Next toy for the range: a small indoor quadcopter that looks like a biplane. It's for children of eight and up who fly in the living room and crash a lot, so it has to read as a biplane across the room, flying or parked on its wheels. As it stands, propellers included, it must fit 160 x 160 mm and 70 mm high, which is our gift box insert. Keep it under 65 g so it does little harm when it hits something. I want six minutes of flying from one 3.7 V cell, at about 18 W on average, and full-throttle lift of at least 1.6 times its weight. It should hold its height when the child lets go of the stick.

It flies on our existing 2.4 GHz handset. The cell comes out for charging on our USB lead, which takes a BT2.0 plug, two pins at 2.0 mm. EN 62115 for electric toys applies. If a propeller jams in hair or a curtain, all the motors must be off within 0.1 s. A bad landing puts 20 N upward on each wheel, and nothing should break or stay bent. Parents should be able to change a propeller without tools and get the right one in the right place.

We'd make 100,000 a year, and I need it at 9 dollars ex works, without handset and charge lead. We're a plastics moulder with small presses and we buy in motors and electronics. The toolroom can manage one side action in the whole set of tools, no more. Assembly is by hand at benches, with small screwdrivers and tweezers.

## Design

**What the flying asks for**

I plan on 55 g; the pieces with their wires add up to an estimated 59 g, and I use that for loads. Six minutes at 18 W takes 18 × 0.1 = 1.8 Wh. The landing case is 20 N on each wheel, together 69 times the weight. That jolt puts about 9 N on a 13 g cell.

**Four rotors on a biplane's narrow wing**

1. *The rotors overlap, two above and two below.* Four 53 mm discs in one plane, at the corners of a rectangle, need motors at least 53 mm apart fore and aft. With 9.4 mm sleeves that makes a wing chord of 62 mm, and even at the full 160 mm span it looks like a tray. Discs small enough to clear each other on a 37 mm chord would be about 27 mm, a quarter of the area, and need about twice the power for the same lift. So the motors stand in pairs 18 mm apart in the open middle of the wings. The front pair drives propellers above the upper wing, the rear pair hangs and drives propellers below the lower one. The price is that the rear rotors work in the front ones' wash: 25 g of thrust each against 30 g.

2. *Width.* The motors stand 85 mm apart across the span. The discs start 16 mm from the centreline, clear of a fuselage 13.6 mm in half width, and end at 69 mm.

3. *Brushed coreless motors, 7 x 20 mm, direct drive.* Brushless motors would last longer, but each needs six power switches where a brushed one needs one. At 9 dollars that settles it. Full throttle takes 1.5 mN m and 2 A a motor. Both left motors are clockwise types and both right ones counter-clockwise, so none runs against its brushes, while propellers on each diagonal turn the same way for yaw.

**A pitch arm of only 9 mm**

4. *The cell goes as far forward as the chin allows.* The estimated balance point is 0.4 mm ahead of the middle of the rotors. The front pair then carries 52% of the weight. Hover takes 1.5 × 15.4/30 = 0.77 mN m of a front motor and 1.5 × 14.1/25 = 0.85 of a rear one, against 0.9 rated. The rear pair reaches its rating when the balance point lies only 0.15 mm behind the middle. Moving the cell 10 mm aft would shift it 10 × 13/59 = 2.2 mm.

5. *The cell is 32 x 20 x 10 mm, 500 mAh.* It holds 1.85 Wh and gives 10 A; four motors take 8 A. It lies on runners behind a flat bulkhead and under a flat roof, each with a 1 mm foam pad, so that neither dents the pouch.

**One moulding that holds the motors true**

6. *Lower wing, arms, motor sleeves and board seat are one ABS frame.* Separate motor pods would add two pieces, their screws and an error in every rotor axis. Each sleeve has four sprung fingers with lips at the shaft end and four crush ribs on the can. A snap cap closes the other end. Front thrust pulls the motor against the lips; rear thrust pushes it against the cap.

7. *The shells clamp the frame.* Its two rails and its arms lie in notches at the seam. The upper wing stands on the frame by four posts, screwed from below, and carries no flight load. Its rails are 3.6 x 3 mm, grooved from below to even the wall and save weight.

**Landing on wheels and a skid**

8. *The gear is acetal.* At 20 N the leg sees 20 × 7 N mm on a 3.2 mm section, 44 MPa, and 2 MPa of compression. ABS yields near 40 MPa, acetal near 60. The wheels are ABS on 2.8 mm stub axles. On wheels and skid it stands 8 degrees nose-up, and the hanging propellers clear the floor by nearly 15 mm.

**A cell that comes out at every charge**

9. *A belly door behind the gear.* The cell slides aft and drops out. EN 62115 calls for a tool and a screw that stays with the door, so an M1.6 screw is kept by an E-clip. It runs in a brass insert, because a tapping screw would wear its plastic hole. The insert is moulded into the lower shell, since melting it in would take a heated tip at the bench. The board's socket hangs on a 35 mm pigtail, so that the plug is parted outside the belly.

10. *Electronics.* One board carries radio, inertial sensor and barometer. Foam over the barometer keeps draughts and light out. Each motor has one MOSFET and a shunt; firmware limits it to 2 A and stops all four within 50 ms of a jam. The slide switch is rated 0.5 A, so it feeds only the regulator and lamp, 80 mA; the motors stay on the cell with their gates held low.

11. *Wires.* Each motor's two leads run along the arm, a channel open below. The hanging motor's come down to it through the hollow web between the sleeves, and a 1.2 mm slit lets them in sideways with their plug on.

**Making it at 100,000 a year**

- Frame, wing, shells, fin, door, wheels and caps: injection moulded ABS. The frame's opposed sleeves take a core pin from each mould half.
- Lower shell: the set's only side action, for the window in the tail skid. The door's insert is set on a pin in the tool before each shot.
- Motor cap: the tool reaches the latch windows from above, so no slide.
- Landing gear: moulded acetal, parted along legs and axles.
- Propellers: moulded PP, four kinds, marked with one to four dots that match dots under the wing.
- Barometer foam and cell pads: die cut; one pad size serves both places.
- Flight board: FR4, made and populated to our drawing by an electronics supplier.
- Bought: motors, switch, lamp and cell, all with leads and plugs on, because the benches don't solder; connectors, ten tapping screws in two lengths, door screw, clip and insert.

**Putting it together**

1. Push the motors into the frame, lay in their leads, snap on the caps.
2. Drop the board's pigtail through the frame, screw the board on, plug in the motors, stick the pad under the roof.
3. Put pad, switch, frame and lamp into the lower shell, and plug in switch and lamp.
4. Snap the fin into the upper shell, stick in the barometer foam, close the hull with three screws.
5. Fit the upper wing with four screws and the gear, wheels on, with one.
6. Press on the propellers by their dots, supporting the motor from behind.
7. Slide in the cell, plug it in, close the door.

Changing a motor means pulling off the propellers, since the upper wing can't lift past the front pair, and taking out the wing's four screws and the hull's three.

**Check against the brief**

- 160 x 160 x 70 mm: met; 138 wide and 138 long, 63 high over the turning blades.
- 65 g: not shown yet; the estimate of 59 g leaves 9% without the guards, and is 4 g over my plan. A complete sample has to be weighed; the guards still to come must keep it under 63 g.
- One 3.7 V cell: met.
- Six minutes at 18 W: to be tested with the guards on; 1.85 Wh against 1.8 leaves 3%, and their weight will cost some flying time, perhaps more than that. I expect a miss, since at 4.9 A the cell also gives less than its nominal energy: it takes a cell with more capacity for its weight, or a lighter airframe.
- Lift of 1.6 times the weight: to be tested; the rear pair limits it to 50/0.478 = 105 g, or 1.8 times, and 105/63 = 1.7 times with the heaviest guards.
- Height hold, handset: to be tested.
- Cell out for charging, BT2.0 plug: met.
- EN 62115: to be tested.
- Motors off in 0.1 s: to be tested; 50 ms set, and it relies on firmware. A MOSFET that fails shorted would keep its motor running, even with the switch off, so the board must get a second cut-off in the cell's line.
- 20 N a wheel: to be tested; 46 MPa in the leg, about 36 in the wheel's rim.
- Propeller change by hand: to be tested; a press fit and dots.
- One side action: met.
- Benches with screwdrivers and tweezers: met; the door's insert comes in the lower shell, and motors, switch, lamp and cell come with leads and plugs on.
- Little harm when it hits something: missed; the blades stand bare outside the wings.
- Reads as a biplane across the room: to be tested.
- Frequent crashes: not shown; the blow on wing tips, posts and sleeves has to be worked out, then drop-tested.
- 100,000 a year on small presses: to be worked out, from each tool's clamping force and cycle time.
- 9 dollars: not costed. Brushed motors, snap caps and wheels, and the shared pad serve it; the press time for the moulded-in insert and a dearer switch, lamp and cell count against it.

One weak spot I don't accept: the blades run up to 2.5 mm outside the wing tips and 17 mm ahead of and behind the wings, so the wings guard them little. Before release each disc needs a guard round its exposed arc, inside the gift box's 160 x 160 x 70 mm and, all four together, well under 4 g: at 30/0.478 = 63 g the rear motors reach their rating, with nothing left for an error in weight or balance. What has to be worked out is a hoop, with its feet on the wing, that outlasts a crash at that weight and leaves the balance alone. A plain half ring of ABS, 2 mm wide, 1.5 mm high and 90 mm long, weighs only 0.3 g. But pressed down at its middle, 20 mm out from its two feet, it yields at 2 × 40 × 0.75/20 = 3 N, five times the aircraft's weight. The model doesn't have these guards.

Still open: balance is critical to a fraction of a millimetre. It must be measured on samples with guards, and the tail lightened if the rear motors pass their rating.

Weak spots I accept: the upper wing clears the fuselage by only 0.2 mm and may buzz. The solid tail end of the upper shell may show sink.

design.py (build123d, millimetres) builds the pieces and their assembly, and ends with product, the parts list, where each made piece names the folder of its shop programs. Its other words: bodies: what moves as one, the first standing still; joins: how the copies of a body hold; joints: a tree, each at 0 in the pose drawn; holds_by: the pair that keeps a setting, or hand, or load; flexible: thin and springy; stops: copies that meet at the end of a range; rolls: how it runs on the floor; cables: drawn only; order: each copy with the way it comes from, and how far; show: about six seconds of the product at work; along: threaded on before the wire is fixed; yearly: how many are made in a year; spec: the ratings, loads, sizes and flows of such a product; turn: leaves its place by turning; drives: what moves each axis; balances: it walks, flies, swims or balances. Part 1 of 2:

FILE: design.py
"""H95 toy quadcopter in the shape of a biplane.

The aircraft's own frame: x along the span toward the left wing, y aft from the motor arms, z up from the nose lamp.
The radio handset is a controller in a housing of its own and is left out.
"""

import math
from functools import cache

from build123d import *


WALL, SKIN, RIB_T = 1.0, 0.9, 1.05
DRAFT = 1.0
PLAY = 0.1
LATCH_PLAY = 0.25  # behind every barb, so that it drops in at any tolerance
SIDES = (1, -1)  # left, right

# Fuselage lines, as (y, size)
NOSE_Y, CHIN_Y, TAIL_Y = -46.4, -41, 82
BELLY_Z = -15.5
HALF_WIDTH = [(NOSE_Y, 2.4), (-45.8, 3.9), (-44.5, 6.1), (-42.7, 8), (CHIN_Y, 9.3), (-37.5, 11.1), (-33.5, 12.4), (-28, 13.2), (-20, 13.5),
              (0, 13.6), (18, 13.6), (25, 13.3), (31, 12.6), (45, 10.5), (60, 8.1), (73, 6.4), (77, 5.8), (80, 4.6), (TAIL_Y, 2.9)]
CROWN = [(NOSE_Y, 2.4), (-45.8, 3.6), (-44.5, 5.3), (-42.7, 6.9), (CHIN_Y, 8.1), (-37.5, 10.2), (-33.5, 11.7), (-28, 12.9), (-20, 13.3),
         (0, 13.2), (10, 12.7), (18, 11.8), (31, 9.4), (45, 6.4), (60, 3.3), (73, 0.1), (77, -1.1), (80, -2.5), (TAIL_Y, -4.1)]
BELLY = [(CHIN_Y, -14.2), (-35, -15.1), (-28, BELLY_Z), (26, BELLY_Z), (40, -14.6), (55, -12.9), (70, -11.3), (78, -10.4), (TAIL_Y, -9.6)]
BILGE_R = [(CHIN_Y, 1.4), (26, 1.4), (60, 2.4), (TAIL_Y, 2)]
SIDE_DRAFT, CHIN_R = 2.5, 1.2
SEAM_DROP, SEAM_FROM, SEAM_TO, SEAM_R = 6.5, 22, 36, 12  # the seam steps down behind the wings
SEAM_OVER = 0.8  # each hull runs past the seam and is trimmed there
COCKPIT_Y, COCKPIT_LENGTH, COCKPIT_WIDTH, COCKPIT_FLOOR = 31, 12, 14, 7.3
HEADREST = [(28.5, 7, 4, 13.4), (50, 4, 0, 4.7)]  # y, half width, foot, top
LAMP_D, LAMP_FLANGE_D, LAMP_FLANGE_T, LAMP_LENGTH, LAMP_PITCH, LAMP_LEG = 3, 3.8, 1, 5.2, 2.54, 1.2  # T-1 lamp
BEZEL_D, BEZEL_H = 4.7, 0.4
LAMP_Y, LAMP_PLAY = NOSE_Y - BEZEL_H + LAMP_LENGTH - 0.1, 0.15

# Screws and their bosses
SCREW_D, SCREW_HEAD_D, SCREW_HEAD_H, PILOT_D, CLEAR_D, BOSS_D, WELL_D = 1.4, 2.7, 1.15, 1.1, 1.7, 3.2, 3.3
LONG_SCREW, SHORT_SCREW = 6, 4
NOSE_SCREW_X, NOSE_SCREW_Y, NOSE_SCREW_Z = 6.9, -37.6, -3  # z: the height at which boss and well meet
NOSE_SCREWS = [(side * NOSE_SCREW_X, NOSE_SCREW_Y, NOSE_SCREW_Z) for side in SIDES]
TAIL_SCREWS = [(0, 57, -4.5)]
SHELL_SCREWS = NOSE_SCREWS + TAIL_SCREWS
SPIGOT = 0.8
WALL_RIBS = (-25, -13.3, 9, 46)

# Wings
SPAN, CHORD, TIP_RAKE, TIP_R, RAIL, EDGE_R = 135, 37, 1.8, 6.5, 3.6, 0.7
DIHEDRAL, WING_FLAT = 4.5, 16
LOWER_TOP, LOWER_DEPTH, UPPER_TOP, UPPER_DEPTH = 1.7, 3.2, 16.5, 3
RAIL_Y = (CHORD - RAIL) / 2
RIB_X = 14
GROOVE_W, GROOVE_DEPTH = 1.4, 1.8  # cores the upper wing's rails from below, for an even wall and less weight
POSTS = [(42.5, -RAIL_Y), (43.5, RAIL_Y)]
ALL_POSTS = [(side * x, y) for side in SIDES for x, y in POSTS]
POST_D, POST_DRAFT, POST_HOLE_D, POST_COLLAR_D, POST_COLLAR_H = 4.4, 0.8, 2.7, 4.55, 2
POST_STUB_H, POST_SPIGOT_D, POST_PILOT_L, SPOT_D, SPOT_H = 0.8, 2.7, 4.5, 3.1, 0.6  # screwed from below
TIP_HOLES, TIP_HOLE_D = [(62.4, -15.2), (65, 1), (63.6, 15.3)], 1.2
EJECTOR_MARKS, MARK_D, MARK_DEPTH = [(x, y) for x in (27, 49) for y in (-RAIL_Y, RAIL_Y)], 2, 0.08
DOT_D, DOT_H, DOT_PITCH, RAIL_DOT_X, BLADE_DOT_R = 0.9, 0.3, 1.6, 46.5, 6  # one to four dots pair each propeller with its place

# Motor pods and arms
MOTOR_X, MOTOR_Y, POD_Z, POD_H, POD_DRAFT = 42.5, 9, 6.3, 10, 0.9
SLEEVE_D, SLEEVE_L, SLEEVE_MOUTH_D, SEAT_L, LIP_T, LIP_D = 9.4, 20, 7.4, 1.6, 0.9, 5.2
SLIT_W, SLIT_L = 1.3, 7.5
SEAT_D, CRUSH_RIBS, CRUSH_RIB_D, CRUSH_GRIP, CRUSH_FROM, CRUSH_DRAFT = 6.96, 4, 1, 6.9, 1.3, 0.6
BARB_AT, BARB_H, BARB_W, BARB_L = 3.8, 0.35, 1.8, 2.2
WEB_W, STAY_W, TIE_H, LEAD_HOLE_Y, LEAD_HOLE_L = 4.5, 4, 3.1, 3, 2.4
LEAD_SLIT_Y, LEAD_SLIT_W = 3.5, 1.2  # the hanging motor's leads are laid in sideways, with their plug on
ARM_W, ARM_STEP_X = 4.8, 35.3
WINDOWS, WINDOW_L = (20.7, 38), 4.2
TAB_L, TAB_T, TAB_GAP = 2.6, 0.9, 1  # keeps the leads in the arm
STRINGER_X, STRINGER_W, ROOF_W, ROOF_FRONT, ROOF_END = 11.3, 1.4, 9, -31, -5  # the frame's middle
CAP_D, CAP_FLATS, CAP_H, CAP_NOTCH, CAP_SLOT_R, CAP_SLOT_ARC = 11, 9.8, 2.8, 2.4, 2.7, 32
EAR_IN, EAR_T, EAR_W, EAR_L, EAR_R, EAR_WINDOW = 4.75, 0.95, 4.6, 5.1, 1.5, BARB_W + 2 * PLAY

# 720 coreless motor
MOTOR_D, MOTOR_L, SHAFT_D, SHAFT_L, CAN_T, END_CAP_T, MAGNET_D, MAGNET_L = 7, 20, 1, 5, 0.3, 2, 4.6, 15
MOTOR_PROUD = MOTOR_L - SLEEVE_L + LIP_T

# Propeller: radius, chord, rise from trailing to leading edge, thickness
PROP_D, HUB_D, HUB_L, HUB_GAP, BLADE_LAND, CAMBER = 53, 4.2, 6, 0.6, 0.65, 0.045
HUB_DIMPLE_D, HUB_DIMPLE_H = 1, 0.5
HUB_BORE, HUB_GRIP = 1.06, 0.9  # three crush ribs in the bore grip the 1 mm shaft
BLADE_Z = {False: 4.4, True: -3.8}  # from the hub's seat: front, rear
BLADE = [(1.2, 3.2, 2.2, 1.1), (4, 3.9, 2.2, 1.1), (7, 5.1, 2.2, 1), (10, 6.4, 2.2, 0.95), (13, 7.4, 2.1, 0.9), (16, 7.9, 1.9, 0.9), (18.7, 7.7, 1.6, 0.85),
         (21.1, 6.9, 1.3, 0.85), (23.2, 5.7, 1, 0.85), (24.8, 4.3, 0.7, 0.85), (25.9, 2.8, 0.4, 0.85), (PROP_D / 2, 1.2, 0.2, 0.85)]
# Side, rear, sense seen from above, angle of the blades at rest
ROTORS = {"front left": (1, False, -1, 30), "front right": (-1, False, 1, -52), "rear left": (1, True, 1, 60), "rear right": (-1, True, -1, -53)}

# Tail
TAILPLANE = [(2, 66), (6.1, 66), (6.1, 67.8), (28, 68.4), (34.8, 90.2), (5.9, 89.6), (4.1, 81.2), (2, 81.2), (2, 74), (5.5, 71.6), (8.4, 86.6), (31, 87.2), (25.8, 71.3), (2, 70.8)]
TAILPLANE_RADII = (0, 0, 1.5, 3.5, 3, 4, 1.2, 0, 0, 0, 1.4, 0.6, 0.8, 0)
TAILPLANE_FLAT, TAILPLANE_ROOT_T = 8, 2.5
TAILPLANE_OVER, TAILPLANE_UNDER = 3.4, 4.7  # dihedral of its two faces: it thins toward the tips
SPAR_Y, SPAR_W, SPAR_H, TAIL_BLOCK_Y, TAIL_KEEL_END = 70, 2.4, 3.2, 76, 79.5  # they tie the tailplane's halves together
FIN_T, FIN_FRONT, FIN_FOOT = 3, 64.4, -5.3
FIN = [(FIN_FRONT, FIN_FOOT), (FIN_FRONT, 2.6), (67.6, 2.4), (78.8, 13.8), (90.8, 13.8), (90.4, -9.4), (86.6, -9.4), (82.8, FIN_FOOT)]
FIN_WINDOW = [(70.2, 1.8), (80, 11.7), (88.7, 11.7), (88.4, -7), (87.4, -7), (81.6, -0.5)]
TENON_Y, TENON_L, TENON_T, MORTISE_H, FIN_WALL = 71, 8, 1.8, 2, 1.3
HOOK_W, HOOK_ROOT, HOOK_BARB, HOOK_NOSE = 1.2, -2.8, 0.35, 1.6
SKID_T, HEEL_Y, HEEL_Z, HEEL_R = 3, 84.3, -19.2, 1.5
SKID = [(69, -11), (81.8, -17.6), (HEEL_Y - HEEL_R, HEEL_Z - HEEL_R), (HEEL_Y + HEEL_R, HEEL_Z - HEEL_R), (HEEL_Y + HEEL_R, -15), (TAIL_Y - 0.4, -9), (TAIL_Y - 3, -9)]
SKID_WINDOW = [(75, -12.2), (84, -17), (84, -15.6), (81.2, -12.2)]

# Landing gear
AXLE_Y, AXLE_Z, AXLE_D, WHEEL_X = -15.3, -26, 2.8, 16.3
WHEEL_D, RIM_W, RIM_H, SPOKES, SPOKE_W, SPOKE_T = 17, 2, 1.8, 4, 1.3, 1.2
WHEEL_HUB_D, WHEEL_HUB_W, WHEEL_BORE, SIDE_PLAY = 5, 3, 3, 0.12
HIP_X, HIP_Z, KNEE_X, COLLAR_D, COLLAR_L = 6, -16.6, 12.6, 3.8, 1.2
HIP_D, LEG_D = 3.8, 2.7
AXLE_BARB_D, AXLE_BARB_W, AXLE_TIP = 3.65, 1.4, 1.3
AXLE_SPLIT = 1  # upright, so that both prongs bear a landing on edge
YOKE_L, YOKE_W, YOKE_HUB_D, GEAR_BOSS_H, BOLSTER_W = 15, 3.4, 5.4, 3.5, 7.6

# Cell, its bay and the door
CELL_W, CELL_L, CELL_T, CELL_END_L, CELL_END_T = 20, 32, 10, 4, 6  # a 102030 pouch, with its protection strip on the thin end
PAD_W, PAD_L, PAD_T = 9, 19, 1
BULKHEAD_Y, CELL_Z, CELL_PLAY = -34.7, BELLY_Z + 2.3, 0.6
CELL_FRONT = BULKHEAD_Y + PAD_T
GEAR_SEAT_Z = CELL_Z - SKIN
RUNNERS, RUNNER_PITCH = 5, 4
BAY_W, BAY_FRONT, BAY_END = CELL_W + 1, -8.5, 24.5
CELL_RIB_X, CELL_STOP_W, CELL_STOP_H = 6.5, 6, 5.5
DOOR_Z, DOOR_SEAT_Z = BELLY_Z - 0.1, BELLY_Z + WALL
DOOR_W, DOOR_END, DOOR_TAB_W, DOOR_SCREW_Y, TONGUE_W, TONGUE_L = BAY_W + 1.6, 25.5, 7, 28.5, 8, 2
DOOR_SCREW_D, DOOR_SCREW_L, DOOR_HEAD_D, DOOR_HEAD_H, DOOR_CLEAR_D = 1.6, 5, 3.2, 1.3, 1.8  # the head of ISO 7045
NECK_D, NECK_L, CLIP_D, CLIP_T, CLIP_GAP = 1.2, 2, 3.25, 0.3, 1  # DIN 6799, size 1.2
INSERT_D, INSERT_L, INSERT_BOSS_D = 2.6, 3, 5
INSERT_HOLE_D = INSERT_D - 0.3  # the insert is moulded in, and this much of the wall fills its knurl

# Flight board and what it carries
BOARD_W, BOARD_FRONT, BOARD_END, BOARD_T, BOARD_Z, BOARD_CORNER = 22, -31, 19.5, 0.8, 3, 1
BOARD_HALF = [(7.5, BOARD_FRONT), (BOARD_W / 2, -24), (BOARD_W / 2, BOARD_END - BOARD_CORNER), (BOARD_W / 2 - BOARD_CORNER, BOARD_END)]
BOARD_OUTLINE = BOARD_HALF + [(-x, y) for x, y in reversed(BOARD_HALF)]
BOARD_SCREWS = [(8, -RAIL_Y), (-8, RAIL_Y)]
BOARD_RESTS = [(-x, y) for x, y in BOARD_SCREWS]
SOCKET_W, SOCKET_H, SOCKET_PITCH, SOCKET_PIN_D, SOCKET_HOLE = 4.25, 3.5, 1.25, 0.3, 0.5  # Molex PicoBlade 53048, side entry
SOCKET_BACK, SOCKET_MOUTH, PLUG_NOSE, PLUG_END = -1, 4.5, 1.5, 6  # from its pins
MOTOR_SOCKET_X, MOTOR_SOCKET_Y, NOSE_SOCKET_X, NOSE_SOCKET_Y = 7, 10.5, 3, -27.5
# x, y, and the way along y that the mouth faces
MOTOR_SOCKETS = [(side * MOTOR_SOCKET_X, MOTOR_SOCKET_Y, -1) if rear else (side * MOTOR_SOCKET_X, -MOTOR_SOCKET_Y, 1) for side, rear, _, _ in ROTORS.values()]
LAMP_SOCKET, SWITCH_SOCKET = (-NOSE_SOCKET_X, NOSE_SOCKET_Y, -1), (NOSE_SOCKET_X, NOSE_SOCKET_Y, -1)
SOCKETS = [*MOTOR_SOCKETS, LAMP_SOCKET, SWITCH_SOCKET]
CELL_PLUG_W, CELL_PLUG_H, CELL_PLUG_PITCH, CELL_PLUG_NOSE, CELL_PLUG_GRIP, CELL_SOCKET_L = 5.9, 4.5, 2, 5, 6, 7  # BT2.0: two solid pins at 2.0
CELL_PLUG_Y, CELL_PLUG_Z = 14, DOOR_SEAT_Z + CELL_PLUG_H / 2
PIGTAIL_X, PIGTAIL_Y, PIGTAIL_HOLE, PIGTAIL_SPLAY, PIGTAIL_Z = 2.2, 6, 1.2, 6, -2.5
SWITCH_Y, SWITCH_Z, SWITCH_SIZE, SWITCH_TRAVEL, LEVER_W, LEVER_L = -37.7, -12, (8.5, 3.7, 3.5), 2, 1.5, 3  # SS12D00G3
SWITCH_PITCH, SWITCH_PIN_L, SWITCH_DISH, SWITCH_RIB_X, SWITCH_RIB_T, SWITCH_RIB_L = 2.54, 3, (8, 3.2), 3.6, 1.2, 2.6
BARO_AT, BARO_SIZE = (0, 13.5), (2, 2.5, 0.95)  # Bosch LGA-8
FOAM_W, FOAM_T, FOAM_R, FOAM_SQUEEZE = 6, 8, 1, 0.4
AERIAL_AT, AERIAL_HOLE, AERIAL, AERIAL_Z = (9, -23.6), 0.5, [(6, -32.5), (-6, -32.5), (-7, -26)], 6  # a quarter wave at 2.4 GHz
LEAD_D, CELL_LEAD_D = 0.6, 1.6  # AWG 28 and 22


def slope(degrees):
    return math.tan(math.radians(degrees))


def on_line(line, y):
    """The size at y on a smooth curve through the (y, size) pairs, which never overshoots them."""
    y = min(max(y, line[0][0]), line[-1][0])
    rates = [(b[1] - a[1]) / (b[0] - a[0]) for a, b in zip(line, line[1:])]
    slopes = [rates[0], *(2 * p * q / (p + q) if p * q > 0 else 0 for p, q in zip(rates, rates[1:])), rates[-1]]
    k = max(i for i in range(len(rates)) if line[i][0] <= y)
    (y0, a), (y1, b) = line[k : k + 2]
    t = (y - y0) / (y1 - y0)
    return (1 + 2 * t) * (1 - t) ** 2 * a + t * t * (3 - 2 * t) * b + (y1 - y0) * t * (1 - t) * ((1 - t) * slopes[k] - t * slopes[k + 1])


def inside(line, y, wall, way=1):
    """The same curve, one wall further in."""
    return way * min(way * on_line(line, y + wall * math.sin(a)) - wall * math.cos(a) for a in (math.radians(d) for d in range(-80, 81, 2)))


def seam_z(y):
    return -SEAM_DROP * min(max((y - SEAM_FROM) / (SEAM_TO - SEAM_FROM), 0), 1)


def stations(first, last, count):
    """Places for a loft's sections, closer toward both ends."""
    return [first + (last - first) * (0.04 * k / count + 0.48 * (1 - math.cos(math.pi * k / count))) for k in range(count + 1)]


def across(y, lean=0):
    """The plane across the fuselage at y, with x and z as its axes; it leans aft below the lamp's level."""
    return Plane((0, y, 0), x_dir=(1, 0, 0), z_dir=(0, -1, -slope(lean)))


def arch(half, base, top):
    """Half an ellipse from base to top, whose feet lean in by the draft."""
    shoulder, high = half - min(2 * slope(SIDE_DRAFT) * abs(top - base), 0.15 * half), 2 * top - base
    with BuildSketch(mode=Mode.PRIVATE) as section:
        with BuildLine():
            Bezier((half, base), (shoulder, high), (-shoulder, high), (-half, base), weights=[1, 1 / 3, 1 / 3, 1])
            Line((-half, base), (half, base))
        make_face()
    return section.sketch.face()


def trough(half, rim, floor, radius):
    """Flat sides with draft and a flat floor."""
    foot = half - (rim - floor) * slope(SIDE_DRAFT)
    with BuildSketch(mode=Mode.PRIVATE) as section:
        Polygon((-foot, floor), (foot, floor), (half, rim), (-half, rim), align=None)
        fillet(section.vertices().group_by(Axis.Y)[0], min(radius, 0.8 * foot))
    return section.sketch.face()


@cache
def upper_hull(wall=0.0):
    """The fuselage above the seam; with a wall, the room in it."""
    with BuildPart(mode=Mode.PRIVATE) as hull:
        loft([across(y) * arch(inside(HALF_WIDTH, y, wall), seam_z(y) - SEAM_OVER - wall, inside(CROWN, y, 1.1 * wall))
              for y in stations(NOSE_Y + wall, TAIL_Y - wall, 40)])
    return hull.part


@cache
def lower_hull(wall=0.0):
    """The boxy belly with its flat chin, and the round nose that stands out of the chin."""
    boxes = []
    for y in stations(CHIN_Y + wall, TAIL_Y - wall, 32):
        lean = 2 * DRAFT * (CHIN_Y + TAIL_Y - 2 * y) / (TAIL_Y - CHIN_Y)
        plane = across(y + seam_z(y) * slope(lean), lean)
        boxes.append(plane * trough(inside(HALF_WIDTH, y, wall), seam_z(y) + SEAM_OVER + wall, inside(BELLY, y, wall, -1), on_line(BILGE_R, y) - wall))
    domes = [across(y) * arch(inside(HALF_WIDTH, y, wall) - 0.04 * (y - NOSE_Y), SEAM_OVER / 2 + wall, -inside(CROWN, y, wall))
             for y in stations(NOSE_Y + wall, CHIN_Y + wall + 0.6, 9)]
    with BuildPart(mode=Mode.PRIVATE) as hull:
        loft(boxes)
        if not wall:
            fillet(hull.faces().sort_by(Axis.Y)[0].edges().sort_by(Axis.Z)[:-1], CHIN_R)
        loft(domes)
    return hull.part


@cache
def below_seam(reach=200):
    with BuildPart(mode=Mode.PRIVATE) as below:
        with BuildSketch(Plane.YZ) as side:
            Polygon((-reach, 0), (-reach, -reach), (reach, -reach), (reach, -SEAM_DROP), (SEAM_TO, -SEAM_DROP), (SEAM_FROM, 0), align=None)
            fillet([v for v in side.vertices() if abs(v.X) < reach - 1], SEAM_R)
        extrude(amount=reach, both=True)
    return below.part


def block(x, y, z, width, length, height, draft=0.0, radius=0.0):
    """A block on the level z that narrows by the draft as it rises, or as it hangs if the height is negative."""
    with BuildPart(mode=Mode.PRIVATE) as made:
        with BuildSketch(Plane((x, y, z), x_dir=(1, 0, 0), z_dir=(0, 0, math.copysign(1, height)))):
            RectangleRounded(width, length, radius) if radius else Rectangle(width, length)
        extrude(amount=abs(height), taper=draft)
    return made.part


def peg(x, y, z, diameter, height, draft=0.0):
    """The same, round."""
    plane = Plane((x, y, z), z_dir=(0, 0, math.copysign(1, height)))
    if draft:
        return Solid.make_cone(diameter / 2, diameter / 2 - abs(height) * slope(draft), abs(height), plane)
    return Solid.make_cylinder(diameter / 2, abs(height), plane)


def turned(*profile):
    """A solid of revolution about z, from its (radius, z) corners."""
    with BuildPart(mode=Mode.PRIVATE) as made:
        with BuildSketch(Plane.XZ):
            with BuildLine():
                Polyline(*profile, close=True)
            make_face()
        revolve(axis=Axis.Z)
    return made.part


def both_sides(left):
    return [left, left.mirror(Plane.YZ)]


def rounded_outline(corners, radii):
    with BuildSketch(mode=Mode.PRIVATE) as outline:
        with BuildLine():
            Polyline(*corners, close=True)
        make_face()
        for corner, radius in zip(corners, radii):
            if radius:
                fillet(outline.vertices().sort_by_distance((*corner, 0))[0], radius)
    face = outline.sketch.face()
    return face if face.normal_at().Z > 0 else -face


# ---------------------------------------------------------------- wings and frame


def rise(x):
    return max(abs(x) - WING_FLAT, 0) * slope(DIHEDRAL)


def vee(top, depth, flat=WING_FLAT, angle=DIHEDRAL, reach=100):
    """A slab that is level in the middle and rises toward both tips."""
    lift = (reach - flat) * slope(angle)
    line = [(-reach, lift), (-flat, 0), (flat, 0), (reach, lift)]
    corners = [(x, top - depth + z) for x, z in line] + [(x, top + z) for x, z in reversed(line)]
    with BuildPart(mode=Mode.PRIVATE) as slab:
        extrude(Plane.XZ * rounded_outline(corners, [0, 40, 40, 0] * 2), amount=2 * reach, both=True)
    return slab.part


def rim(faces):
    """The edges at which these faces end."""
    edges = [e for f in faces for e in f.edges()]
    return [e for e in edges if edges.count(e) == 1]


def wing_outline():
    aft, fore = SPAN / 2 + 0.3, SPAN / 2 + 0.3 - TIP_RAKE
    return rounded_outline([(-fore, -CHORD / 2), (fore, -CHORD / 2), (aft, CHORD / 2), (-aft, CHORD / 2)], [TIP_R] * 4)


def wing_rails(top, depth, ribs=()):
    """An open wing: one rail all round, which swells at the four posts."""
    outline = wing_outline()
    with BuildPart(mode=Mode.PRIVATE) as wing:
        with BuildSketch(Plane.XY.offset(top - depth)) as plan:
            add(outline)
            offset(outline, -RAIL, mode=Mode.SUBTRACT)
            if ribs:
                with Locations(*[(x, 0) for x in ribs]):
                    Rectangle(RAIL, 2 * RAIL_Y)
                fillet([v for v in plan.vertices() if abs(v.X) < RIB_X + RAIL], 0.5)
                with Locations(*ALL_POSTS):
                    Circle(POST_D / 2 + 0.1)
                fillet([v for v in plan.vertices() if abs(abs(v.X) - MOTOR_X) < POST_D and abs(abs(abs(v.Y) - RAIL_Y) - RAIL / 2) < 0.01], 2)
        extrude(amount=depth + rise(SPAN))
        add(vee(top, depth), mode=Mode.INTERSECT)
        fillet(rim([f for f in wing.faces() if abs(f.normal_at().Z) > 0.9]), EDGE_R)
    return wing.part


def post_seat(x):
    """The level face on the lower wing on which a post stands."""
    return LOWER_TOP + rise(x) + POST_STUB_H


def wing_screw_seat(x):
    return LOWER_TOP - LOWER_DEPTH + rise(x) + SPOT_H


def post_hole(x, y):
    """Cores the post from above, down to a floor over its screw."""
    top = UPPER_TOP + rise(x) + 0.5
    return peg(x, y, top, POST_HOLE_D, post_seat(x) + POST_PILOT_L - top + 0.5, POST_DRAFT)


def wing_grooves():
    """Under the upper wing's rails and ribs; they stop short of the posts."""
    outline, under = wing_outline(), UPPER_TOP - UPPER_DEPTH
    with BuildPart(mode=Mode.PRIVATE) as grooves:
        with BuildSketch(Plane.XY.offset(under - 1)):
            offset(outline, (GROOVE_W - RAIL) / 2)
            offset(outline, -(GROOVE_W + RAIL) / 2, mode=Mode.SUBTRACT)
            with Locations(*ALL_POSTS):
                Rectangle(2 * POST_D, RAIL, mode=Mode.SUBTRACT)
            with Locations((-RIB_X, 0), (RIB_X, 0)):
                SlotOverall(2 * RAIL_Y - RAIL, GROOVE_W, rotation=90)
        extrude(amount=UPPER_DEPTH + rise(SPAN))
        add(vee(under + GROOVE_DEPTH, UPPER_DEPTH), mode=Mode.INTERSECT)
    return grooves.part


def make_upper_wing():
    with BuildPart() as wing:
        add(wing_rails(UPPER_TOP, UPPER_DEPTH, (-RIB_X, RIB_X)))
        add(wing_grooves(), mode=Mode.SUBTRACT)
        for x, y in ALL_POSTS:
            head, foot = UPPER_TOP - UPPER_DEPTH / 2 + rise(x), post_seat(x) - SPIGOT + PLAY
            add([peg(x, y, head, POST_D, post_seat(x) - head, POST_DRAFT), peg(x, y, post_seat(x), POST_SPIGOT_D, foot - post_seat(x), 5)])
            add(peg(x, y, head, POST_COLLAR_D, -UPPER_DEPTH / 2 - POST_COLLAR_H, POST_DRAFT))
            add([post_hole(x, y), peg(x, y, foot, PILOT_D + 0.05, POST_PILOT_L, POST_DRAFT)], mode=Mode.SUBTRACT)
    return wing.part


def sleeve_place(side, rear):
    """The middle of a sleeve's mouth, with z toward the propeller and y toward the other sleeve."""
    return Pos(side * MOTOR_X, 0, POD_Z) * Rot(180 * rear, 0, 0) * Pos(0, -MOTOR_Y, -POD_H / 2)


def sleeve_bore():
    """Drafted up to a plain seat under the four fingers. Drafted crush ribs grip the can's middle; each ends at the root of a slit, so that none is undercut."""
    end, seat, mouth, rib = SLEEVE_L - LIP_T, SEAT_D / 2, SLEEVE_MOUTH_D / 2, CRUSH_RIB_D / 2
    bore = turned((0, 0), (mouth + 0.25, 0), (mouth, 0.4), (seat, end - SEAT_L), (seat, end), (0, end))
    foot, tip = rib - (SLEEVE_L - SLIT_L - CRUSH_FROM) * slope(CRUSH_DRAFT), rib + SLIT_L * slope(CRUSH_DRAFT)
    crush_rib = Pos(CRUSH_GRIP / 2 + rib, 0, 0) * turned((0, 0.5), (foot, CRUSH_FROM), (tip, SLEEVE_L), (0, SLEEVE_L))
    return bore - [Rot(0, 0, k * 360 / CRUSH_RIBS) * crush_rib for k in range(CRUSH_RIBS)]


def pod_wall(width, y0, y1):
    """A drafted wall of the left pod."""
    return block(MOTOR_X, (y0 + y1) / 2, POD_Z - POD_H / 2, width, y1 - y0, POD_H, POD_DRAFT)


@cache
def sleeve():
    r = SLEEVE_D / 2
    with BuildPart(mode=Mode.PRIVATE) as made:
        add(turned((0, 0), (r - BARB_AT * slope(2 * POD_DRAFT), 0), (r, BARB_AT), (r - (SLEEVE_L - BARB_AT) * slope(POD_DRAFT), SLEEVE_L), (0, SLEEVE_L)))
        fillet(made.edges().filter_by(GeomType.CIRCLE).sort_by(Axis.Z)[-1], 0.8)
        # Barbs for the cap's ears
        with BuildSketch(Plane.XZ):
            foot = BARB_AT - BARB_L
            Polygon((r - 0.2, foot), (r + BARB_H, BARB_AT - 0.5), (r + BARB_H, BARB_AT), (-r - BARB_H, BARB_AT), (-r - BARB_H, BARB_AT - 0.5), (0.2 - r, foot), align=None)
        extrude(amount=BARB_W / 2, both=True)
        add(peg(0, 0, SLEEVE_L, LIP_D, -2 * LIP_T), mode=Mode.SUBTRACT)
        for turn in (0, 90):
            add(Rot(0, 0, turn) * block(0, 0, SLEEVE_L - SLIT_L, SLIT_W, 2 * SLEEVE_D, SLIT_L + 1, -POD_DRAFT), mode=Mode.SUBTRACT)
    return made.part


def along_arm(width, top, bottom, x0, x1, draft=DRAFT):
    """A drafted bar that follows the left lower wing; top and bottom are measured down from the wing's top."""
    less = (bottom - top) * slope(draft)
    with BuildPart(mode=Mode.PRIVATE) as bar:
        for a, b in ((x0, min(x1, WING_FLAT)), (max(x0, WING_FLAT), x1)):
            if b > a:
                with BuildSketch(Plane.YZ.offset(a)):
                    z = LOWER_TOP + rise(a)
                    Polygon((-width / 2, z - bottom), (width / 2, z - bottom), (width / 2 - less, z - top), (less - width / 2, z - top), align=None)
                way = Vector(b - a, 0, rise(b) - rise(a))
                extrude(amount=way.length, dir=way.normalized())
    return bar.part


def arm_channel():
    return along_arm(ARM_W - 2 * WALL, WALL, LOWER_DEPTH + 1, STRINGER_X - STRINGER_W, MOTOR_X)


def arm_window(x):
    return along_arm(ARM_W - 2 * WALL, -1, LOWER_DEPTH - TAB_T, x - WINDOW_L / 2, x + WINDOW_L / 2, 0)


def web_room():
    return block(MOTOR_X, 0, POD_Z - POD_H / 2 - 1, WEB_W - 2 * WALL, 2 * MOTOR_Y - SLEEVE_D + 0.1, POD_H + 1 - WALL, POD_DRAFT)


def left_pod():
    """Twin motor holder and its arm."""
    pod_foot, inner = POD_Z - POD_H / 2, MOTOR_X - WEB_W / 2
    with BuildPart(mode=Mode.PRIVATE) as pod:
        add(along_arm(ARM_W, 0, LOWER_DEPTH, STRINGER_X - STRINGER_W / 2 + 0.2, inner + 0.5))
        # The arm grows shallower toward the pod
        with BuildSketch(Plane.XZ):
            under = LOWER_TOP - LOWER_DEPTH + rise(ARM_STEP_X)
            Polygon((ARM_STEP_X - 1.5, under - 1), (MOTOR_X, under - 1), (MOTOR_X, pod_foot), (ARM_STEP_X + 1.8, pod_foot), align=None)
        extrude(amount=ARM_W, both=True, mode=Mode.SUBTRACT)
        add([sleeve_place(1, rear) * sleeve() for rear in (False, True)])
        # The web between the sleeves, and a stay on each that stands behind the post and is tied to the rail
        stay_end = RAIL_Y - POST_D / 2 - 2 * PLAY
        add([pod_wall(WEB_W, -MOTOR_Y, MOTOR_Y), pod_wall(STAY_W, -stay_end, stay_end)])
        add(block(MOTOR_X, 0, pod_foot, STAY_W - 0.2, 2 * RAIL_Y - 2, TIE_H, DRAFT))
        add([sleeve_place(1, rear) * sleeve_bore() for rear in (False, True)], mode=Mode.SUBTRACT)
        # The leads' way: down through the web and along the arm, over a tab under the inner window
        lead_hole = block(MOTOR_X, LEAD_HOLE_Y, pod_foot + POD_H, WEB_W - 2 * WALL - 0.4, LEAD_HOLE_L - 0.1, -2 * WALL)
        mark = peg(MOTOR_X, -0.5, pod_foot + POD_H, MARK_D, -MARK_DEPTH)
        lead_slit = block(inner + WALL / 2, LEAD_SLIT_Y, pod_foot + POD_H, 2 * WALL + 0.4, LEAD_SLIT_W, -POD_H - 1, 0.5)
        add([web_room(), lead_hole, lead_slit, mark, arm_channel(), *map(arm_window, WINDOWS)], mode=Mode.SUBTRACT)
        tab = along_arm(ARM_W - 2 * WALL - 0.2, LOWER_DEPTH - TAB_T, LOWER_DEPTH, WINDOWS[0] - TAB_L / 2, WINDOWS[0] + TAB_L / 2, 0)
        add(Pos(0, TAB_GAP - 0.1, 0) * tab)
    return pod.part


def dots(name, first):
    """The places of the dots that this rotor's propeller and motor share."""
    return [first + k * DOT_PITCH for k in range(list(ROTORS).index(name) + 1)]


def make_frame():
    """Lower wing, motor pods, arms and the seat of the flight board, in one moulding."""
    under = LOWER_TOP - LOWER_DEPTH
    with BuildPart() as frame:
        add(wing_rails(LOWER_TOP, LOWER_DEPTH))
        add([peg(side * x, y, LOWER_TOP + rise(x) - 1.5, TIP_HOLE_D, 2) for side in SIDES for x, y in TIP_HOLES], mode=Mode.SUBTRACT)
        add([Pos(side * x, y, LOWER_TOP + rise(x)) * Rot(0, -side * DIHEDRAL, 0) * peg(0, 0, -MARK_DEPTH, MARK_D, 1) for side in SIDES for x, y in EJECTOR_MARKS], mode=Mode.SUBTRACT)
        # Stringers centre it between the fuselage's walls, and the middle one carries a flat roof over the cell
        add([block(side * STRINGER_X, 0, under + 0.3, STRINGER_W, 2 * RAIL_Y, LOWER_DEPTH - 0.6) for side in SIDES])
        # The middle one ends with the roof, so that the board's pigtail and its socket drop through one opening
        add(block(0, (ROOF_FRONT + ROOF_END) / 2, under + 0.3, STRINGER_W, ROOF_END - ROOF_FRONT, LOWER_DEPTH - 0.6))
        add(block(0, (ROOF_FRONT + ROOF_END) / 2, under, ROOF_W, ROOF_END - ROOF_FRONT, WALL, radius=1))
        add(both_sides(arm_channel()), mode=Mode.SUBTRACT)
        # Two screw bosses and two rests under the board
        add([peg(x, y, under + 1, BOSS_D, BOARD_Z - under - 1, DRAFT) for x, y in BOARD_SCREWS + BOARD_RESTS])
        add([peg(x, y, BOARD_Z, PILOT_D + 0.05, under - BOARD_Z, 0.7) for x, y in BOARD_SCREWS], mode=Mode.SUBTRACT)
        add(both_sides(left_pod()))
        # A socket for each post of the upper wing, and a seat for its screw
        for x, y in ALL_POSTS:
            add(peg(x, y, post_seat(x) - POST_STUB_H - LOWER_DEPTH + 0.25, POST_D + 0.1, POST_STUB_H + LOWER_DEPTH - 0.25, DRAFT))
            add([peg(x, y, post_seat(x), POST_SPIGOT_D + 2 * PLAY, -SPIGOT, 5), peg(x, y, wing_screw_seat(x), CLEAR_D, 2 * LOWER_DEPTH),
                 peg(x, y, wing_screw_seat(x), SPOT_D, -2 * SPOT_H)], mode=Mode.SUBTRACT)
        # Dots under the rail beside each motor
        for name, (side, rear, _, _) in ROTORS.items():
            add([peg(side * x, RAIL_Y if rear else -RAIL_Y, under + rise(x) + WALL, DOT_D, -WALL - DOT_H) for x in dots(name, RAIL_DOT_X)])
    return frame.part


def cap_window(side):
    return block(side * (EAR_IN + 0.75), 0, -BARB_AT - LATCH_PLAY, 2, EAR_WINDOW, BARB_AT + CAP_H + 1, -0.5)


def cap_room():
    return peg(0, 0, 0, MOTOR_D + PLAY, CAP_H - WALL)


def make_motor_cap():
    """z = 0 lies on the sleeve's mouth; the leads leave toward -y."""
    with BuildPart() as cap:
        # Two looped ears
        add(block(0, 0, -EAR_L, 2 * (EAR_IN + EAR_T + 0.1), EAR_W, EAR_L + CAP_H, 0.6))
        fillet(cap.edges().filter_by(Axis.X).group_by(Axis.Z)[0], EAR_R)
        with BuildSketch(Plane.XZ):
            side = [(EAR_IN + 0.35, -EAR_L), (EAR_IN + 0.05, 0.5 - EAR_L), (EAR_IN, 0)]
            Polygon(*side, *[(-x, z) for x, z in reversed(side)], align=None)
        extrude(amount=EAR_W, both=True, mode=Mode.SUBTRACT)
        add(peg(0, 0, 0, CAP_D, CAP_H, DRAFT) & block(0, 0, 0, 2 * CAP_D, CAP_FLATS, CAP_H, DRAFT))
        fillet(cap.faces().sort_by(Axis.Z)[-1].edges(), 0.3)
        add(cap_room(), mode=Mode.SUBTRACT)
        for side in SIDES:
            add(cap_window(side), mode=Mode.SUBTRACT)
            # A pad bears on the motor's end
            add(block(side * (MOTOR_D / 2 - 0.3), 0, MOTOR_PROUD, 1.2, 1.2, CAP_H - WALL - MOTOR_PROUD))
        add(block(0, -CAP_D / 2, 0, CAP_NOTCH, CAP_D / 2, CAP_H - WALL), mode=Mode.SUBTRACT)
        # Cooling slots
        with BuildSketch(Plane.XY.offset(CAP_H)):
            with PolarLocations(0, 4, 45):
                SlotArc(Edge.make_circle(CAP_SLOT_R, start_angle=-CAP_SLOT_ARC / 2, end_angle=CAP_SLOT_ARC / 2), 1)
        extrude(amount=-WALL, mode=Mode.SUBTRACT)
    return cap.part


# ---------------------------------------------------------------- fuselage


def cockpit(wall=0.0):
    """The scoop behind the wing: a bowl that deepens toward its steep back wall."""
    front = COCKPIT_Y - COCKPIT_LENGTH
    with BuildPart(mode=Mode.PRIVATE) as scoop:
        with BuildSketch(Plane.YZ) as side:
            with BuildLine():
                floor = ThreePointArc((front - 2, 13.8), (front + 4.5, COCKPIT_FLOOR + 1.2), (COCKPIT_Y - 0.8, COCKPIT_FLOOR))
                Polyline(floor @ 1, (COCKPIT_Y + 0.6, 18), (front - 2, 18), floor @ 0)
            make_face()
            fillet(side.vertices().sort_by(Axis.Y)[0], 1.2)
            if wall:
                offset(amount=wall)
        extrude(amount=COCKPIT_WIDTH, both=True)
    return scoop.part


def headrest(wall=0.0):
    """The fairing that rises behind the cockpit."""
    with BuildPart(mode=Mode.PRIVATE) as fairing:
        loft([across(y) * arch(half - wall, foot - wall, top - 1.1 * wall) for y, half, foot, top in HEADREST])
    return fairing.part


def tailplane():
    with BuildPart(mode=Mode.PRIVATE) as loops:
        with BuildSketch(Plane.XY.offset(-SEAM_DROP - 1)):
            add(rounded_outline(TAILPLANE, TAILPLANE_RADII))
        extrude(amount=2 * TAILPLANE_ROOT_T)
        add(vee(TAILPLANE_ROOT_T + PLAY - SEAM_DROP, 10, TAILPLANE_FLAT, TAILPLANE_OVER), mode=Mode.INTERSECT)
        fillet(rim([f for f in loops.faces() if f.normal_at().Z > 0.9]), 0.5)
        add(vee(PLAY - SEAM_DROP, 10, TAILPLANE_FLAT, TAILPLANE_UNDER), mode=Mode.SUBTRACT)
        mirror(about=Plane.YZ)
    return loops.part


def frame_notches():
    """Room in both shells for the two rails and the arms that they clamp."""
    return [block(0, y, LOWER_TOP - LOWER_DEPTH, 2 * WING_FLAT, width + 2 * PLAY, LOWER_DEPTH) for y, width in ((-RAIL_Y, RAIL), (0, ARM_W), (RAIL_Y, RAIL))]


def lamp_hole():
    return Pos(0, NOSE_Y - 1, 0) * Rot(-90, 0, 0) * peg(0, 0, 0, LAMP_D + 2 * PLAY, LAMP_Y - LAMP_FLANGE_T - NOSE_Y + 1)


def bezel():
    """The raised ring round the lamp."""
    r = BEZEL_D / 2
    return Pos(0, NOSE_Y, 0) * Rot(90, 0, 0) * turned((0, -0.3), (r, -0.3), (r, BEZEL_H - 0.2), (r - 0.2, BEZEL_H), (0, BEZEL_H))


def fin_groove():
    return block(0, (FIN_FRONT + TAIL_Y + 4) / 2 - PLAY, FIN_FOOT, FIN_T + 1.5 * PLAY, TAIL_Y + 4 - FIN_FRONT, 12, -0.5)


def mortise():
    return block(0, TENON_Y, FIN_FOOT, TENON_T + 2 * PLAY, TENON_L + PLAY, -MORTISE_H)


def shell_boss(x, y, z):
    return peg(x, y, z, BOSS_D, 16, -0.5)


def switch_rib(side):
    """Reaches down into the chin and holds the switch on its seat."""
    return block(side * SWITCH_RIB_X, SWITCH_Y, SWITCH_Z + SWITCH_SIZE[2], SWITCH_RIB_T, SWITCH_RIB_L, 22, -0.5)


def make_upper_shell():
    with BuildPart() as room:
        add([upper_hull(SKIN), headrest(WALL)])
        # Rib behind the lamp's flange, walls round the fin's foot, and screw bosses
        lamp_rib = block(0, LAMP_Y + RIB_T / 2 + LAMP_PLAY, 0.6, LAMP_FLANGE_D, RIB_T, 12, -0.5)
        fin_walls = block(0, (FIN_FRONT + TAIL_Y) / 2, -SEAM_DROP - 3, FIN_T + 2 * FIN_WALL + 2 * PLAY, TAIL_Y - FIN_FRONT + 2 * FIN_WALL + 2 * PLAY, 14, -0.5)
        add([cockpit(WALL), lamp_rib, fin_walls, *[shell_boss(*screw) for screw in SHELL_SCREWS]], mode=Mode.SUBTRACT)
        # A web ties each nose boss to the skin and to a rib over the switch
        add([block(side * (SWITCH_RIB_X + 5), NOSE_SCREW_Y, -2, 10, RIB_T, 14, -0.5) for side in SIDES], mode=Mode.SUBTRACT)
        add([switch_rib(side) for side in SIDES], mode=Mode.SUBTRACT)
        # A spar runs from one of the tailplane's front bars to the other, and the tail is solid where its rear bars enter
        add([block(0, SPAR_Y, -SEAM_DROP, 20, SPAR_W, 11, -DRAFT), block(0, TAIL_BLOCK_Y + 5, -SEAM_DROP - 3, 20, 10, 14, -DRAFT)], mode=Mode.SUBTRACT)
    with BuildPart() as shell:
        add([upper_hull(), headrest(), tailplane(), bezel()])
        add(room.part, mode=Mode.SUBTRACT)
        add(below_seam(), mode=Mode.SUBTRACT)
        add([cockpit(), fin_groove(), lamp_hole(), *frame_notches()], mode=Mode.SUBTRACT)
        # The nose bosses, the switch's ribs and a keel with the fin's mortise reach down past the seam
        add([part & below_seam() for part in (*[shell_boss(*screw) for screw in NOSE_SCREWS], *map(switch_rib, SIDES))])
        keel_front, keel_z = TENON_Y - TENON_L / 2 - WALL, FIN_FOOT - MORTISE_H
        add(block(0, (keel_front + TAIL_KEEL_END) / 2, -SEAM_DROP, FIN_T + 2 * WALL, TAIL_KEEL_END - keel_front, keel_z + SEAM_DROP, DRAFT))
        add(mortise(), mode=Mode.SUBTRACT)
        # The spar crosses the mortise between the fin's hooks
        add(block(0, SPAR_Y, -SEAM_DROP, FIN_T + WALL, SPAR_W, SPAR_H, DRAFT))
        add([peg(x, y, z, PILOT_D, min(on_line(CROWN, y) - 1.4 * WALL - z, LONG_SCREW)) for x, y, z in SHELL_SCREWS], mode=Mode.SUBTRACT)
    return shell.part


def screw_well(x, y, z):
    """The room for a shell screw's head and its driver."""
    return peg(x, y, z - WALL, WELL_D, BELLY_Z - z, -0.5)


def door_plate(more, z, height):
    """The door's outline, with the tab for its screw, grown by so much all round."""
    with BuildPart(mode=Mode.PRIVATE) as plate:
        with BuildSketch(Plane.XY.offset(z)):
            with Locations((0, (BAY_FRONT + DOOR_END) / 2)):
                RectangleRounded(DOOR_W + 2 * more, DOOR_END - BAY_FRONT + 2 * more, 2 + more)
            with Locations((0, DOOR_SCREW_Y - DOOR_TAB_W / 2)):
                SlotCenterToCenter(DOOR_TAB_W, DOOR_TAB_W + 2 * more, rotation=90)
        extrude(amount=height)
    return plate.part


def door_rebate():
    """With a round seat for the clip on the door's screw."""
    return door_plate(PLAY, DOOR_SEAT_Z, -2 * WALL) + peg(0, DOOR_SCREW_Y, DOOR_SEAT_Z, CLIP_D + 4 * PLAY, CLIP_T)


def gear_recess():
    """The groove across the belly in which the landing gear's yoke lies."""
    return (block(0, AXLE_Y, GEAR_SEAT_Z, YOKE_L + 2 * PLAY, YOKE_W + 2 * PLAY, -2 * GEAR_BOSS_H, radius=1.5)
            + peg(0, AXLE_Y, GEAR_SEAT_Z, YOKE_HUB_D + 2 * PLAY, -2 * GEAR_BOSS_H))


def switch_dish():
    """Sinks the switch's lever in the chin, out of a landing's way."""
    return block(0, SWITCH_Y, SWITCH_Z - WALL, *SWITCH_DISH, -4, radius=1)


def skid():
    with BuildPart(mode=Mode.PRIVATE) as loop:
        extrude(Plane.YZ * rounded_outline(SKID, (0, 3, 1, HEEL_R, 2, 0, 0)), amount=SKID_T, both=True)
        add(block(0, HEEL_Y, -SEAM_DROP, SKID_T + 0.2, 40, -16, 0.6), mode=Mode.INTERSECT)
    return loop.part


def skid_window(reach=SKID_T):
    with BuildPart(mode=Mode.PRIVATE) as window:
        extrude(Plane.YZ * rounded_outline(SKID_WINDOW, (0.3, 0.3, 1, 1)), amount=reach, both=True)
    return window.part


def wall_rib(side, y):
    """Stiffens the wall, centres the cell, and rises past the seam to guide the upper shell."""
    seam, wall = seam_z(y), inside(HALF_WIDTH, y, SKIN)
    beside_frame = abs(y) < RAIL_Y
    top = LOWER_TOP - LOWER_DEPTH + 0.3 if beside_frame else seam
    face = BAY_W / 2 + 0.1 if y < BAY_END else wall - 1.8
    with BuildPart(mode=Mode.PRIVATE) as rib:
        add(block(side * (face + 2), y, BELLY_Z, 4, RIB_T + 0.25, top - BELLY_Z, 0.55))
        add(lower_hull(WALL / 2), mode=Mode.INTERSECT)
        if not beside_frame:
            add(block(side * (wall - 0.9), y, seam - 0.5, RIB_T, WALL, 2))
    return rib.part


def chin_block():
    """The flat bulkhead before the cell, and the chin's solid corners that back it, with the switch's pocket between them."""
    width, depth, _ = SWITCH_SIZE
    top, pocket_end = NOSE_SCREW_Z + SPIGOT, SWITCH_Y + depth / 2 + PLAY
    with BuildPart(mode=Mode.PRIVATE) as chin:
        add(block(0, (CHIN_Y + 0.5 + BULKHEAD_Y) / 2, CELL_Z, 2 * WING_FLAT, BULKHEAD_Y - CHIN_Y - 0.5, top - CELL_Z, 0.5))
        add(block(0, (CHIN_Y + 0.5 + BULKHEAD_Y) / 2, CELL_Z, 2 * WING_FLAT, BULKHEAD_Y - CHIN_Y - 0.5, -3))
        add(block(0, pocket_end - depth, SWITCH_Z, width + 2 * PLAY, 2 * depth, 12, -0.5), mode=Mode.SUBTRACT)
        add(lower_hull(WALL / 2), mode=Mode.INTERSECT)
    return chin.part


def cell_bed():
    """Runners on which the cell slides forward, the bolster over the landing gear, and the ledge round the hatch."""
    bolster_front = AXLE_Y - BOLSTER_W / 2
    with BuildPart(mode=Mode.PRIVATE) as bed:
        with BuildSketch(Plane.XY.offset(CELL_Z)):
            with Locations((0, (BULKHEAD_Y + AXLE_Y) / 2)), GridLocations(RUNNER_PITCH, 0, RUNNERS, 1):
                Rectangle(RIB_T, AXLE_Y - BULKHEAD_Y + WALL)
            with Locations((0, (bolster_front + DOOR_END + WALL) / 2)):
                Rectangle(2 * WING_FLAT, DOOR_END + WALL - bolster_front)
            with Locations((0, DOOR_SCREW_Y)):
                Circle(DOOR_TAB_W / 2 + WALL)
        extrude(amount=-3)
        add(lower_hull(WALL / 2), mode=Mode.INTERSECT)
    return bed.part

def make_lower_shell():
    with BuildPart() as shell:
        add([lower_hull(), bezel()])
        add(skid())
        add([lower_hull(SKIN), skid_window()], mode=Mode.SUBTRACT)
        add(below_seam(), mode=Mode.INTERSECT)
        # Cradle before the lamp's flange
        add(block(0, LAMP_Y - LAMP_FLANGE_T - RIB_T / 2 - LAMP_PLAY, 0, LAMP_FLANGE_D + 1.4, RIB_T, -10, -0.5) & lower_hull(WALL / 2))
        add([lamp_hole(), *frame_notches()], mode=Mode.SUBTRACT)
        add(chin_block())
        add(cell_bed())
        add([wall_rib(side, y) for side in SIDES for y in WALL_RIBS])
        # The hatch behind the landing gear, and the pocket for the door's tongue
        add(block(0, (BAY_FRONT + BAY_END) / 2, BELLY_Z - 1, BAY_W, BAY_END - BAY_FRONT, CELL_Z - BELLY_Z + 1, radius=0.3), mode=Mode.SUBTRACT)
        add(block(0, BAY_FRONT, DOOR_SEAT_Z + 0.05, TONGUE_W + 4 * PLAY, 2 * TONGUE_L + 1, 2 * WALL), mode=Mode.SUBTRACT)
        # The door is opened at every charge, so its screw runs in a brass insert
        add(peg(0, DOOR_SCREW_Y, CELL_Z, INSERT_BOSS_D, DOOR_SEAT_Z + CLIP_T + INSERT_L + 0.8 - CELL_Z, DRAFT))
        add([door_rebate(), peg(0, DOOR_SCREW_Y, DOOR_SEAT_Z, INSERT_HOLE_D, 2 * INSERT_L)], mode=Mode.SUBTRACT)
        # The landing gear's seat and boss; its screw ends under a closed floor
        add(gear_recess(), mode=Mode.SUBTRACT)
        add(peg(0, AXLE_Y, GEAR_SEAT_Z, BOSS_D, -GEAR_BOSS_H, DRAFT))
        add(peg(0, AXLE_Y, GEAR_SEAT_Z, PILOT_D, -GEAR_BOSS_H), mode=Mode.SUBTRACT)
        # Dish and slot for the switch's lever
        add([switch_dish(), block(0, SWITCH_Y, SWITCH_Z, LEVER_W + SWITCH_TRAVEL + 8 * PLAY, LEVER_W + 6 * PLAY, -2 * WALL, radius=0.3)], mode=Mode.SUBTRACT)
        # Screw wells; a cup on each takes the upper shell's boss
        add([peg(x, y, z + SPIGOT, WELL_D + 2 * WALL - 0.1, on_line(BELLY, y) + WALL / 2 - z - SPIGOT, -0.5) for x, y, z in TAIL_SCREWS])
        for x, y, z in SHELL_SCREWS:
            add([screw_well(x, y, z), peg(x, y, z - WALL, CLEAR_D, WALL), peg(x, y, z, BOSS_D + 2 * PLAY, SPIGOT, -5)], mode=Mode.SUBTRACT)
    return shell.part


def make_fin():
    with BuildPart() as fin:
        with BuildSketch(Plane.YZ):
            add(rounded_outline(FIN, (0.6, 0.8, 1, 3, 3, 1.5, 1.5, 0)))
            add(rounded_outline(FIN_WINDOW, (0.4, 1, 1, 0.4, 0.4, 5)), mode=Mode.SUBTRACT)
        extrude(amount=FIN_T / 2, both=True)
        fillet([e for f in fin.faces().filter_by(Plane.YZ) for e in f.edges()], 0.45)
        # Two hooks spring through the shell's mortise and catch under it
        add(block(0, TENON_Y, HOOK_ROOT, 2 * FIN_T, TENON_L + 2 * WALL, FIN_FOOT - HOOK_ROOT - 1), mode=Mode.SUBTRACT)
        edge, catch = TENON_L / 2, FIN_FOOT - MORTISE_H - LATCH_PLAY
        with BuildSketch(Plane.YZ.shift_origin((0, TENON_Y, 0))):
            Polygon((edge - HOOK_W, HOOK_ROOT), (edge - HOOK_W, catch - HOOK_NOSE), (edge - 0.3, catch - HOOK_NOSE), (edge + HOOK_BARB, catch - 0.3),
                    (edge + HOOK_BARB, catch), (edge, catch), (edge, HOOK_ROOT), align=None)
            mirror(about=Plane.YZ)
        extrude(amount=TENON_T / 2, both=True)
    return fin.part


def make_battery_door():
    """Its tongue goes under the cell, and it swings shut behind it."""
    with BuildPart() as door:
        add(door_plate(-PLAY, DOOR_Z, DOOR_SEAT_Z - DOOR_Z))
        with BuildSketch(Plane.YZ):
            with Locations((BAY_FRONT, DOOR_SEAT_Z)):
                Polygon((-TONGUE_L, 2 * PLAY), (2 * PLAY, 2 * PLAY), (2 * PLAY, 0), (TONGUE_L, 0), (TONGUE_L, RIB_T + 2 * PLAY), (-TONGUE_L, RIB_T + 2 * PLAY), align=None)
        extrude(amount=TONGUE_W / 2, both=True)
        # Two flat stops behind the cell, each on a rib that stiffens the plate
        stop_y = CELL_FRONT + CELL_L + CELL_PLAY + RIB_T / 2
        for side in SIDES:
            add(block(side * CELL_RIB_X, (BAY_FRONT + BAY_END) / 2, DOOR_SEAT_Z, RIB_T, BAY_END - BAY_FRONT - 2 * TONGUE_L, CELL_Z - DOOR_SEAT_Z))
            add(block(side * CELL_RIB_X, stop_y, DOOR_SEAT_Z, CELL_STOP_W, RIB_T + PLAY, CELL_STOP_H, DRAFT))
            with BuildSketch(Plane.YZ.offset(side * CELL_RIB_X)):
                with Locations((stop_y, DOOR_SEAT_Z)):
                    Polygon((0, 0), (CELL_STOP_H, 0), (0, CELL_STOP_H), align=None)
            extrude(amount=RIB_T / 2, both=True)
        add(peg(0, DOOR_SCREW_Y, DOOR_Z, DOOR_CLEAR_D, DOOR_SEAT_Z - DOOR_Z), mode=Mode.SUBTRACT)
    return door.part


def make_landing_gear():
    """Two legs on a yoke; the axles lie along x through the origin."""
    top, hip, knee = GEAR_SEAT_Z - AXLE_Z, Vector(HIP_X, 0, HIP_Z - AXLE_Z), Vector(KNEE_X, 0, 0)
    shoulder, neck = WHEEL_X - WHEEL_HUB_W / 2 - SIDE_PLAY, WHEEL_X + WHEEL_HUB_W / 2 + SIDE_PLAY
    r, heel, tip = AXLE_D / 2, KNEE_X - AXLE_D / 2 - 0.1, neck + AXLE_TIP
    with BuildPart() as gear:
        add(Solid.make_cone(HIP_D / 2 - 0.05, LEG_D / 2, (knee - hip).length, Plane(hip, z_dir=knee - hip)))
        with BuildSketch(Plane.XY.offset(hip.Z)) as beam:
            Rectangle(HIP_X + HIP_D / 2, HIP_D / 2, align=Align.MIN)
            fillet(beam.vertices().sort_by_distance((HIP_X, HIP_D, hip.Z))[0], HIP_D / 2 - 0.1)
        revolve(axis=Axis((0, 0, hip.Z), (1, 0, 0)))
        with BuildSketch() as axle:
            Polygon((heel, 0), (tip, 0), (tip, r - 0.2), (neck, r), (shoulder, r), (shoulder, COLLAR_D / 2), (shoulder - COLLAR_L, COLLAR_D / 2),
                    (shoulder - COLLAR_L, r + 0.1), (heel, r + 0.1), align=None)
            fillet(axle.vertices().group_by(Axis.X)[0].sort_by(Axis.Y)[-1], r)
        revolve(axis=Axis.X)
        # Two barbs on a split tip spring through the wheel; the split ends round, short of the collar
        barbs = Rot(0, 90, 0) * turned((0, neck), (AXLE_BARB_D / 2, neck), (AXLE_BARB_D / 2, neck + 0.3), (r - 0.1, tip), (0, tip))
        add(barbs & Box(3 * tip, 2 * AXLE_BARB_D, AXLE_BARB_W, mode=Mode.PRIVATE))
        with BuildSketch():
            with Locations((tip, 0)):
                SlotOverall(2 * (tip - shoulder - PLAY), AXLE_SPLIT)
        extrude(amount=COLLAR_D, both=True, mode=Mode.SUBTRACT)
        mirror(about=Plane.YZ)
        # The yoke lies in the belly's groove, and its hub goes over the screw's boss
        add(block(0, 0, hip.Z, YOKE_L, YOKE_W, top - hip.Z, DRAFT, radius=1.5))
        add(turned((0, top), (YOKE_HUB_D / 2 - 0.05, top), (YOKE_HUB_D / 2, hip.Z), (YOKE_HUB_D / 2 - 0.05, top - GEAR_BOSS_H - WALL), (0, top - GEAR_BOSS_H - WALL)))
        bore = BOSS_D / 2 + PLAY
        add([turned((0, top), (bore + 0.2, top), (bore, top - 0.3), (bore - 0.05, top - GEAR_BOSS_H), (0, top - GEAR_BOSS_H)), peg(0, 0, top, CLEAR_D, -top)], mode=Mode.SUBTRACT)
    return gear.part


def make_wheel():
    with BuildSketch() as windows:
        Circle(WHEEL_D / 2 - RIM_H + 0.1)
        with PolarLocations(0, SPOKES // 2, angular_range=180):
            Rectangle(WHEEL_D, SPOKE_W, mode=Mode.SUBTRACT)
        Circle(WHEEL_HUB_D / 2 + 0.1, mode=Mode.SUBTRACT)
        fillet(windows.vertices(), 1.1)
    with BuildPart() as wheel:
        with BuildSketch():
            Circle((WHEEL_D - RIM_H) / 2)
            add(windows.sketch, mode=Mode.SUBTRACT)
        extrude(amount=SPOKE_T / 2, both=True)
        with BuildSketch(Plane.XZ):
            with Locations(((WHEEL_D - RIM_H) / 2, 0)):
                RectangleRounded(RIM_H, RIM_W, 0.8)
        revolve(axis=Axis.Z)
        Cylinder(WHEEL_HUB_D / 2, WHEEL_HUB_W)
        Hole(WHEEL_BORE / 2)
        chamfer([e for e in wheel.edges().filter_by(GeomType.CIRCLE) if abs(e.radius - WHEEL_BORE / 2) < 0.01], 0.12)
    return wheel.part


# ---------------------------------------------------------------- drives


def camber_line(chord, lift, sense, u):
    """The point (y, z) of a blade's mean line; u runs from -1 at the trailing edge to 1 at the leading edge."""
    return sense * u * chord / 2, u * lift / 2 + CAMBER * chord * (0.5 - u * u)


def propeller(name):
    """z = 0 is the hub's face toward the motor. Every blade is cambered upward, so the hanging ones have a hub of their own."""
    _, rear, sense, _ = ROTORS[name]
    way = -1 if rear else 1
    sections = []
    for radius, chord, lift, thick in BLADE:
        with BuildSketch(Plane((radius, 0, BLADE_Z[rear]), x_dir=(0, 1, 0), z_dir=(1, 0, 0)), mode=Mode.PRIVATE) as section:
            with BuildLine():
                line = [Vector(*camber_line(chord, lift, sense, u)) for u in (-1, 0, 1)]
                back, face = ([p + Vector(0, up * t / 2) for p, t in zip(line, (BLADE_LAND, thick, BLADE_LAND))] for up in (1, -1))
                Spline(*back)
                Line(back[-1], face[-1])
                Spline(*reversed(face))
                Line(face[0], back[0])
            make_face()
        sections.append(section.sketch.face())
    with BuildPart() as prop:
        loft(sections)
        # Its dots lie under the blades
        add([peg(x, 0, BLADE_Z[rear], DOT_D, (CAMBER * BLADE[2][1] - BLADE[2][3]) / 2 - DOT_H) for x in dots(name, BLADE_DOT_R)])
        add(prop.part.rotate(Axis.Z, 180))
        r = HUB_D / 2
        add(turned((0, 0), (r - 0.06, 0), (r, BLADE_Z[rear]), (r, way * (HUB_L - 0.3)), (r - 0.3, way * HUB_L), (0, way * HUB_L)))
        # The bore is blind, so that the shaft's end sets the hub's gap
        with BuildSketch():
            Circle(HUB_BORE / 2)
            RegularPolygon(HUB_GRIP / 2, 3, major_radius=False, mode=Mode.INTERSECT)
        extrude(amount=way * (SHAFT_L - HUB_GAP), mode=Mode.SUBTRACT)
        add(peg(0, 0, way * HUB_L, HUB_DIMPLE_D, -way * HUB_DIMPLE_H), mode=Mode.SUBTRACT)
        add(turned((0, 0), (HUB_BORE / 2 + 0.3, 0), (HUB_GRIP / 2 - 0.1, way * 0.5), (0, way * 0.5)), mode=Mode.SUBTRACT)
    return prop.part


def make_front_left_propeller():
    return propeller("front left")


def make_front_right_propeller():
    return propeller("front right")


def make_rear_left_propeller():
    return propeller("rear left")


def make_rear_right_propeller():
    return propeller("rear right")
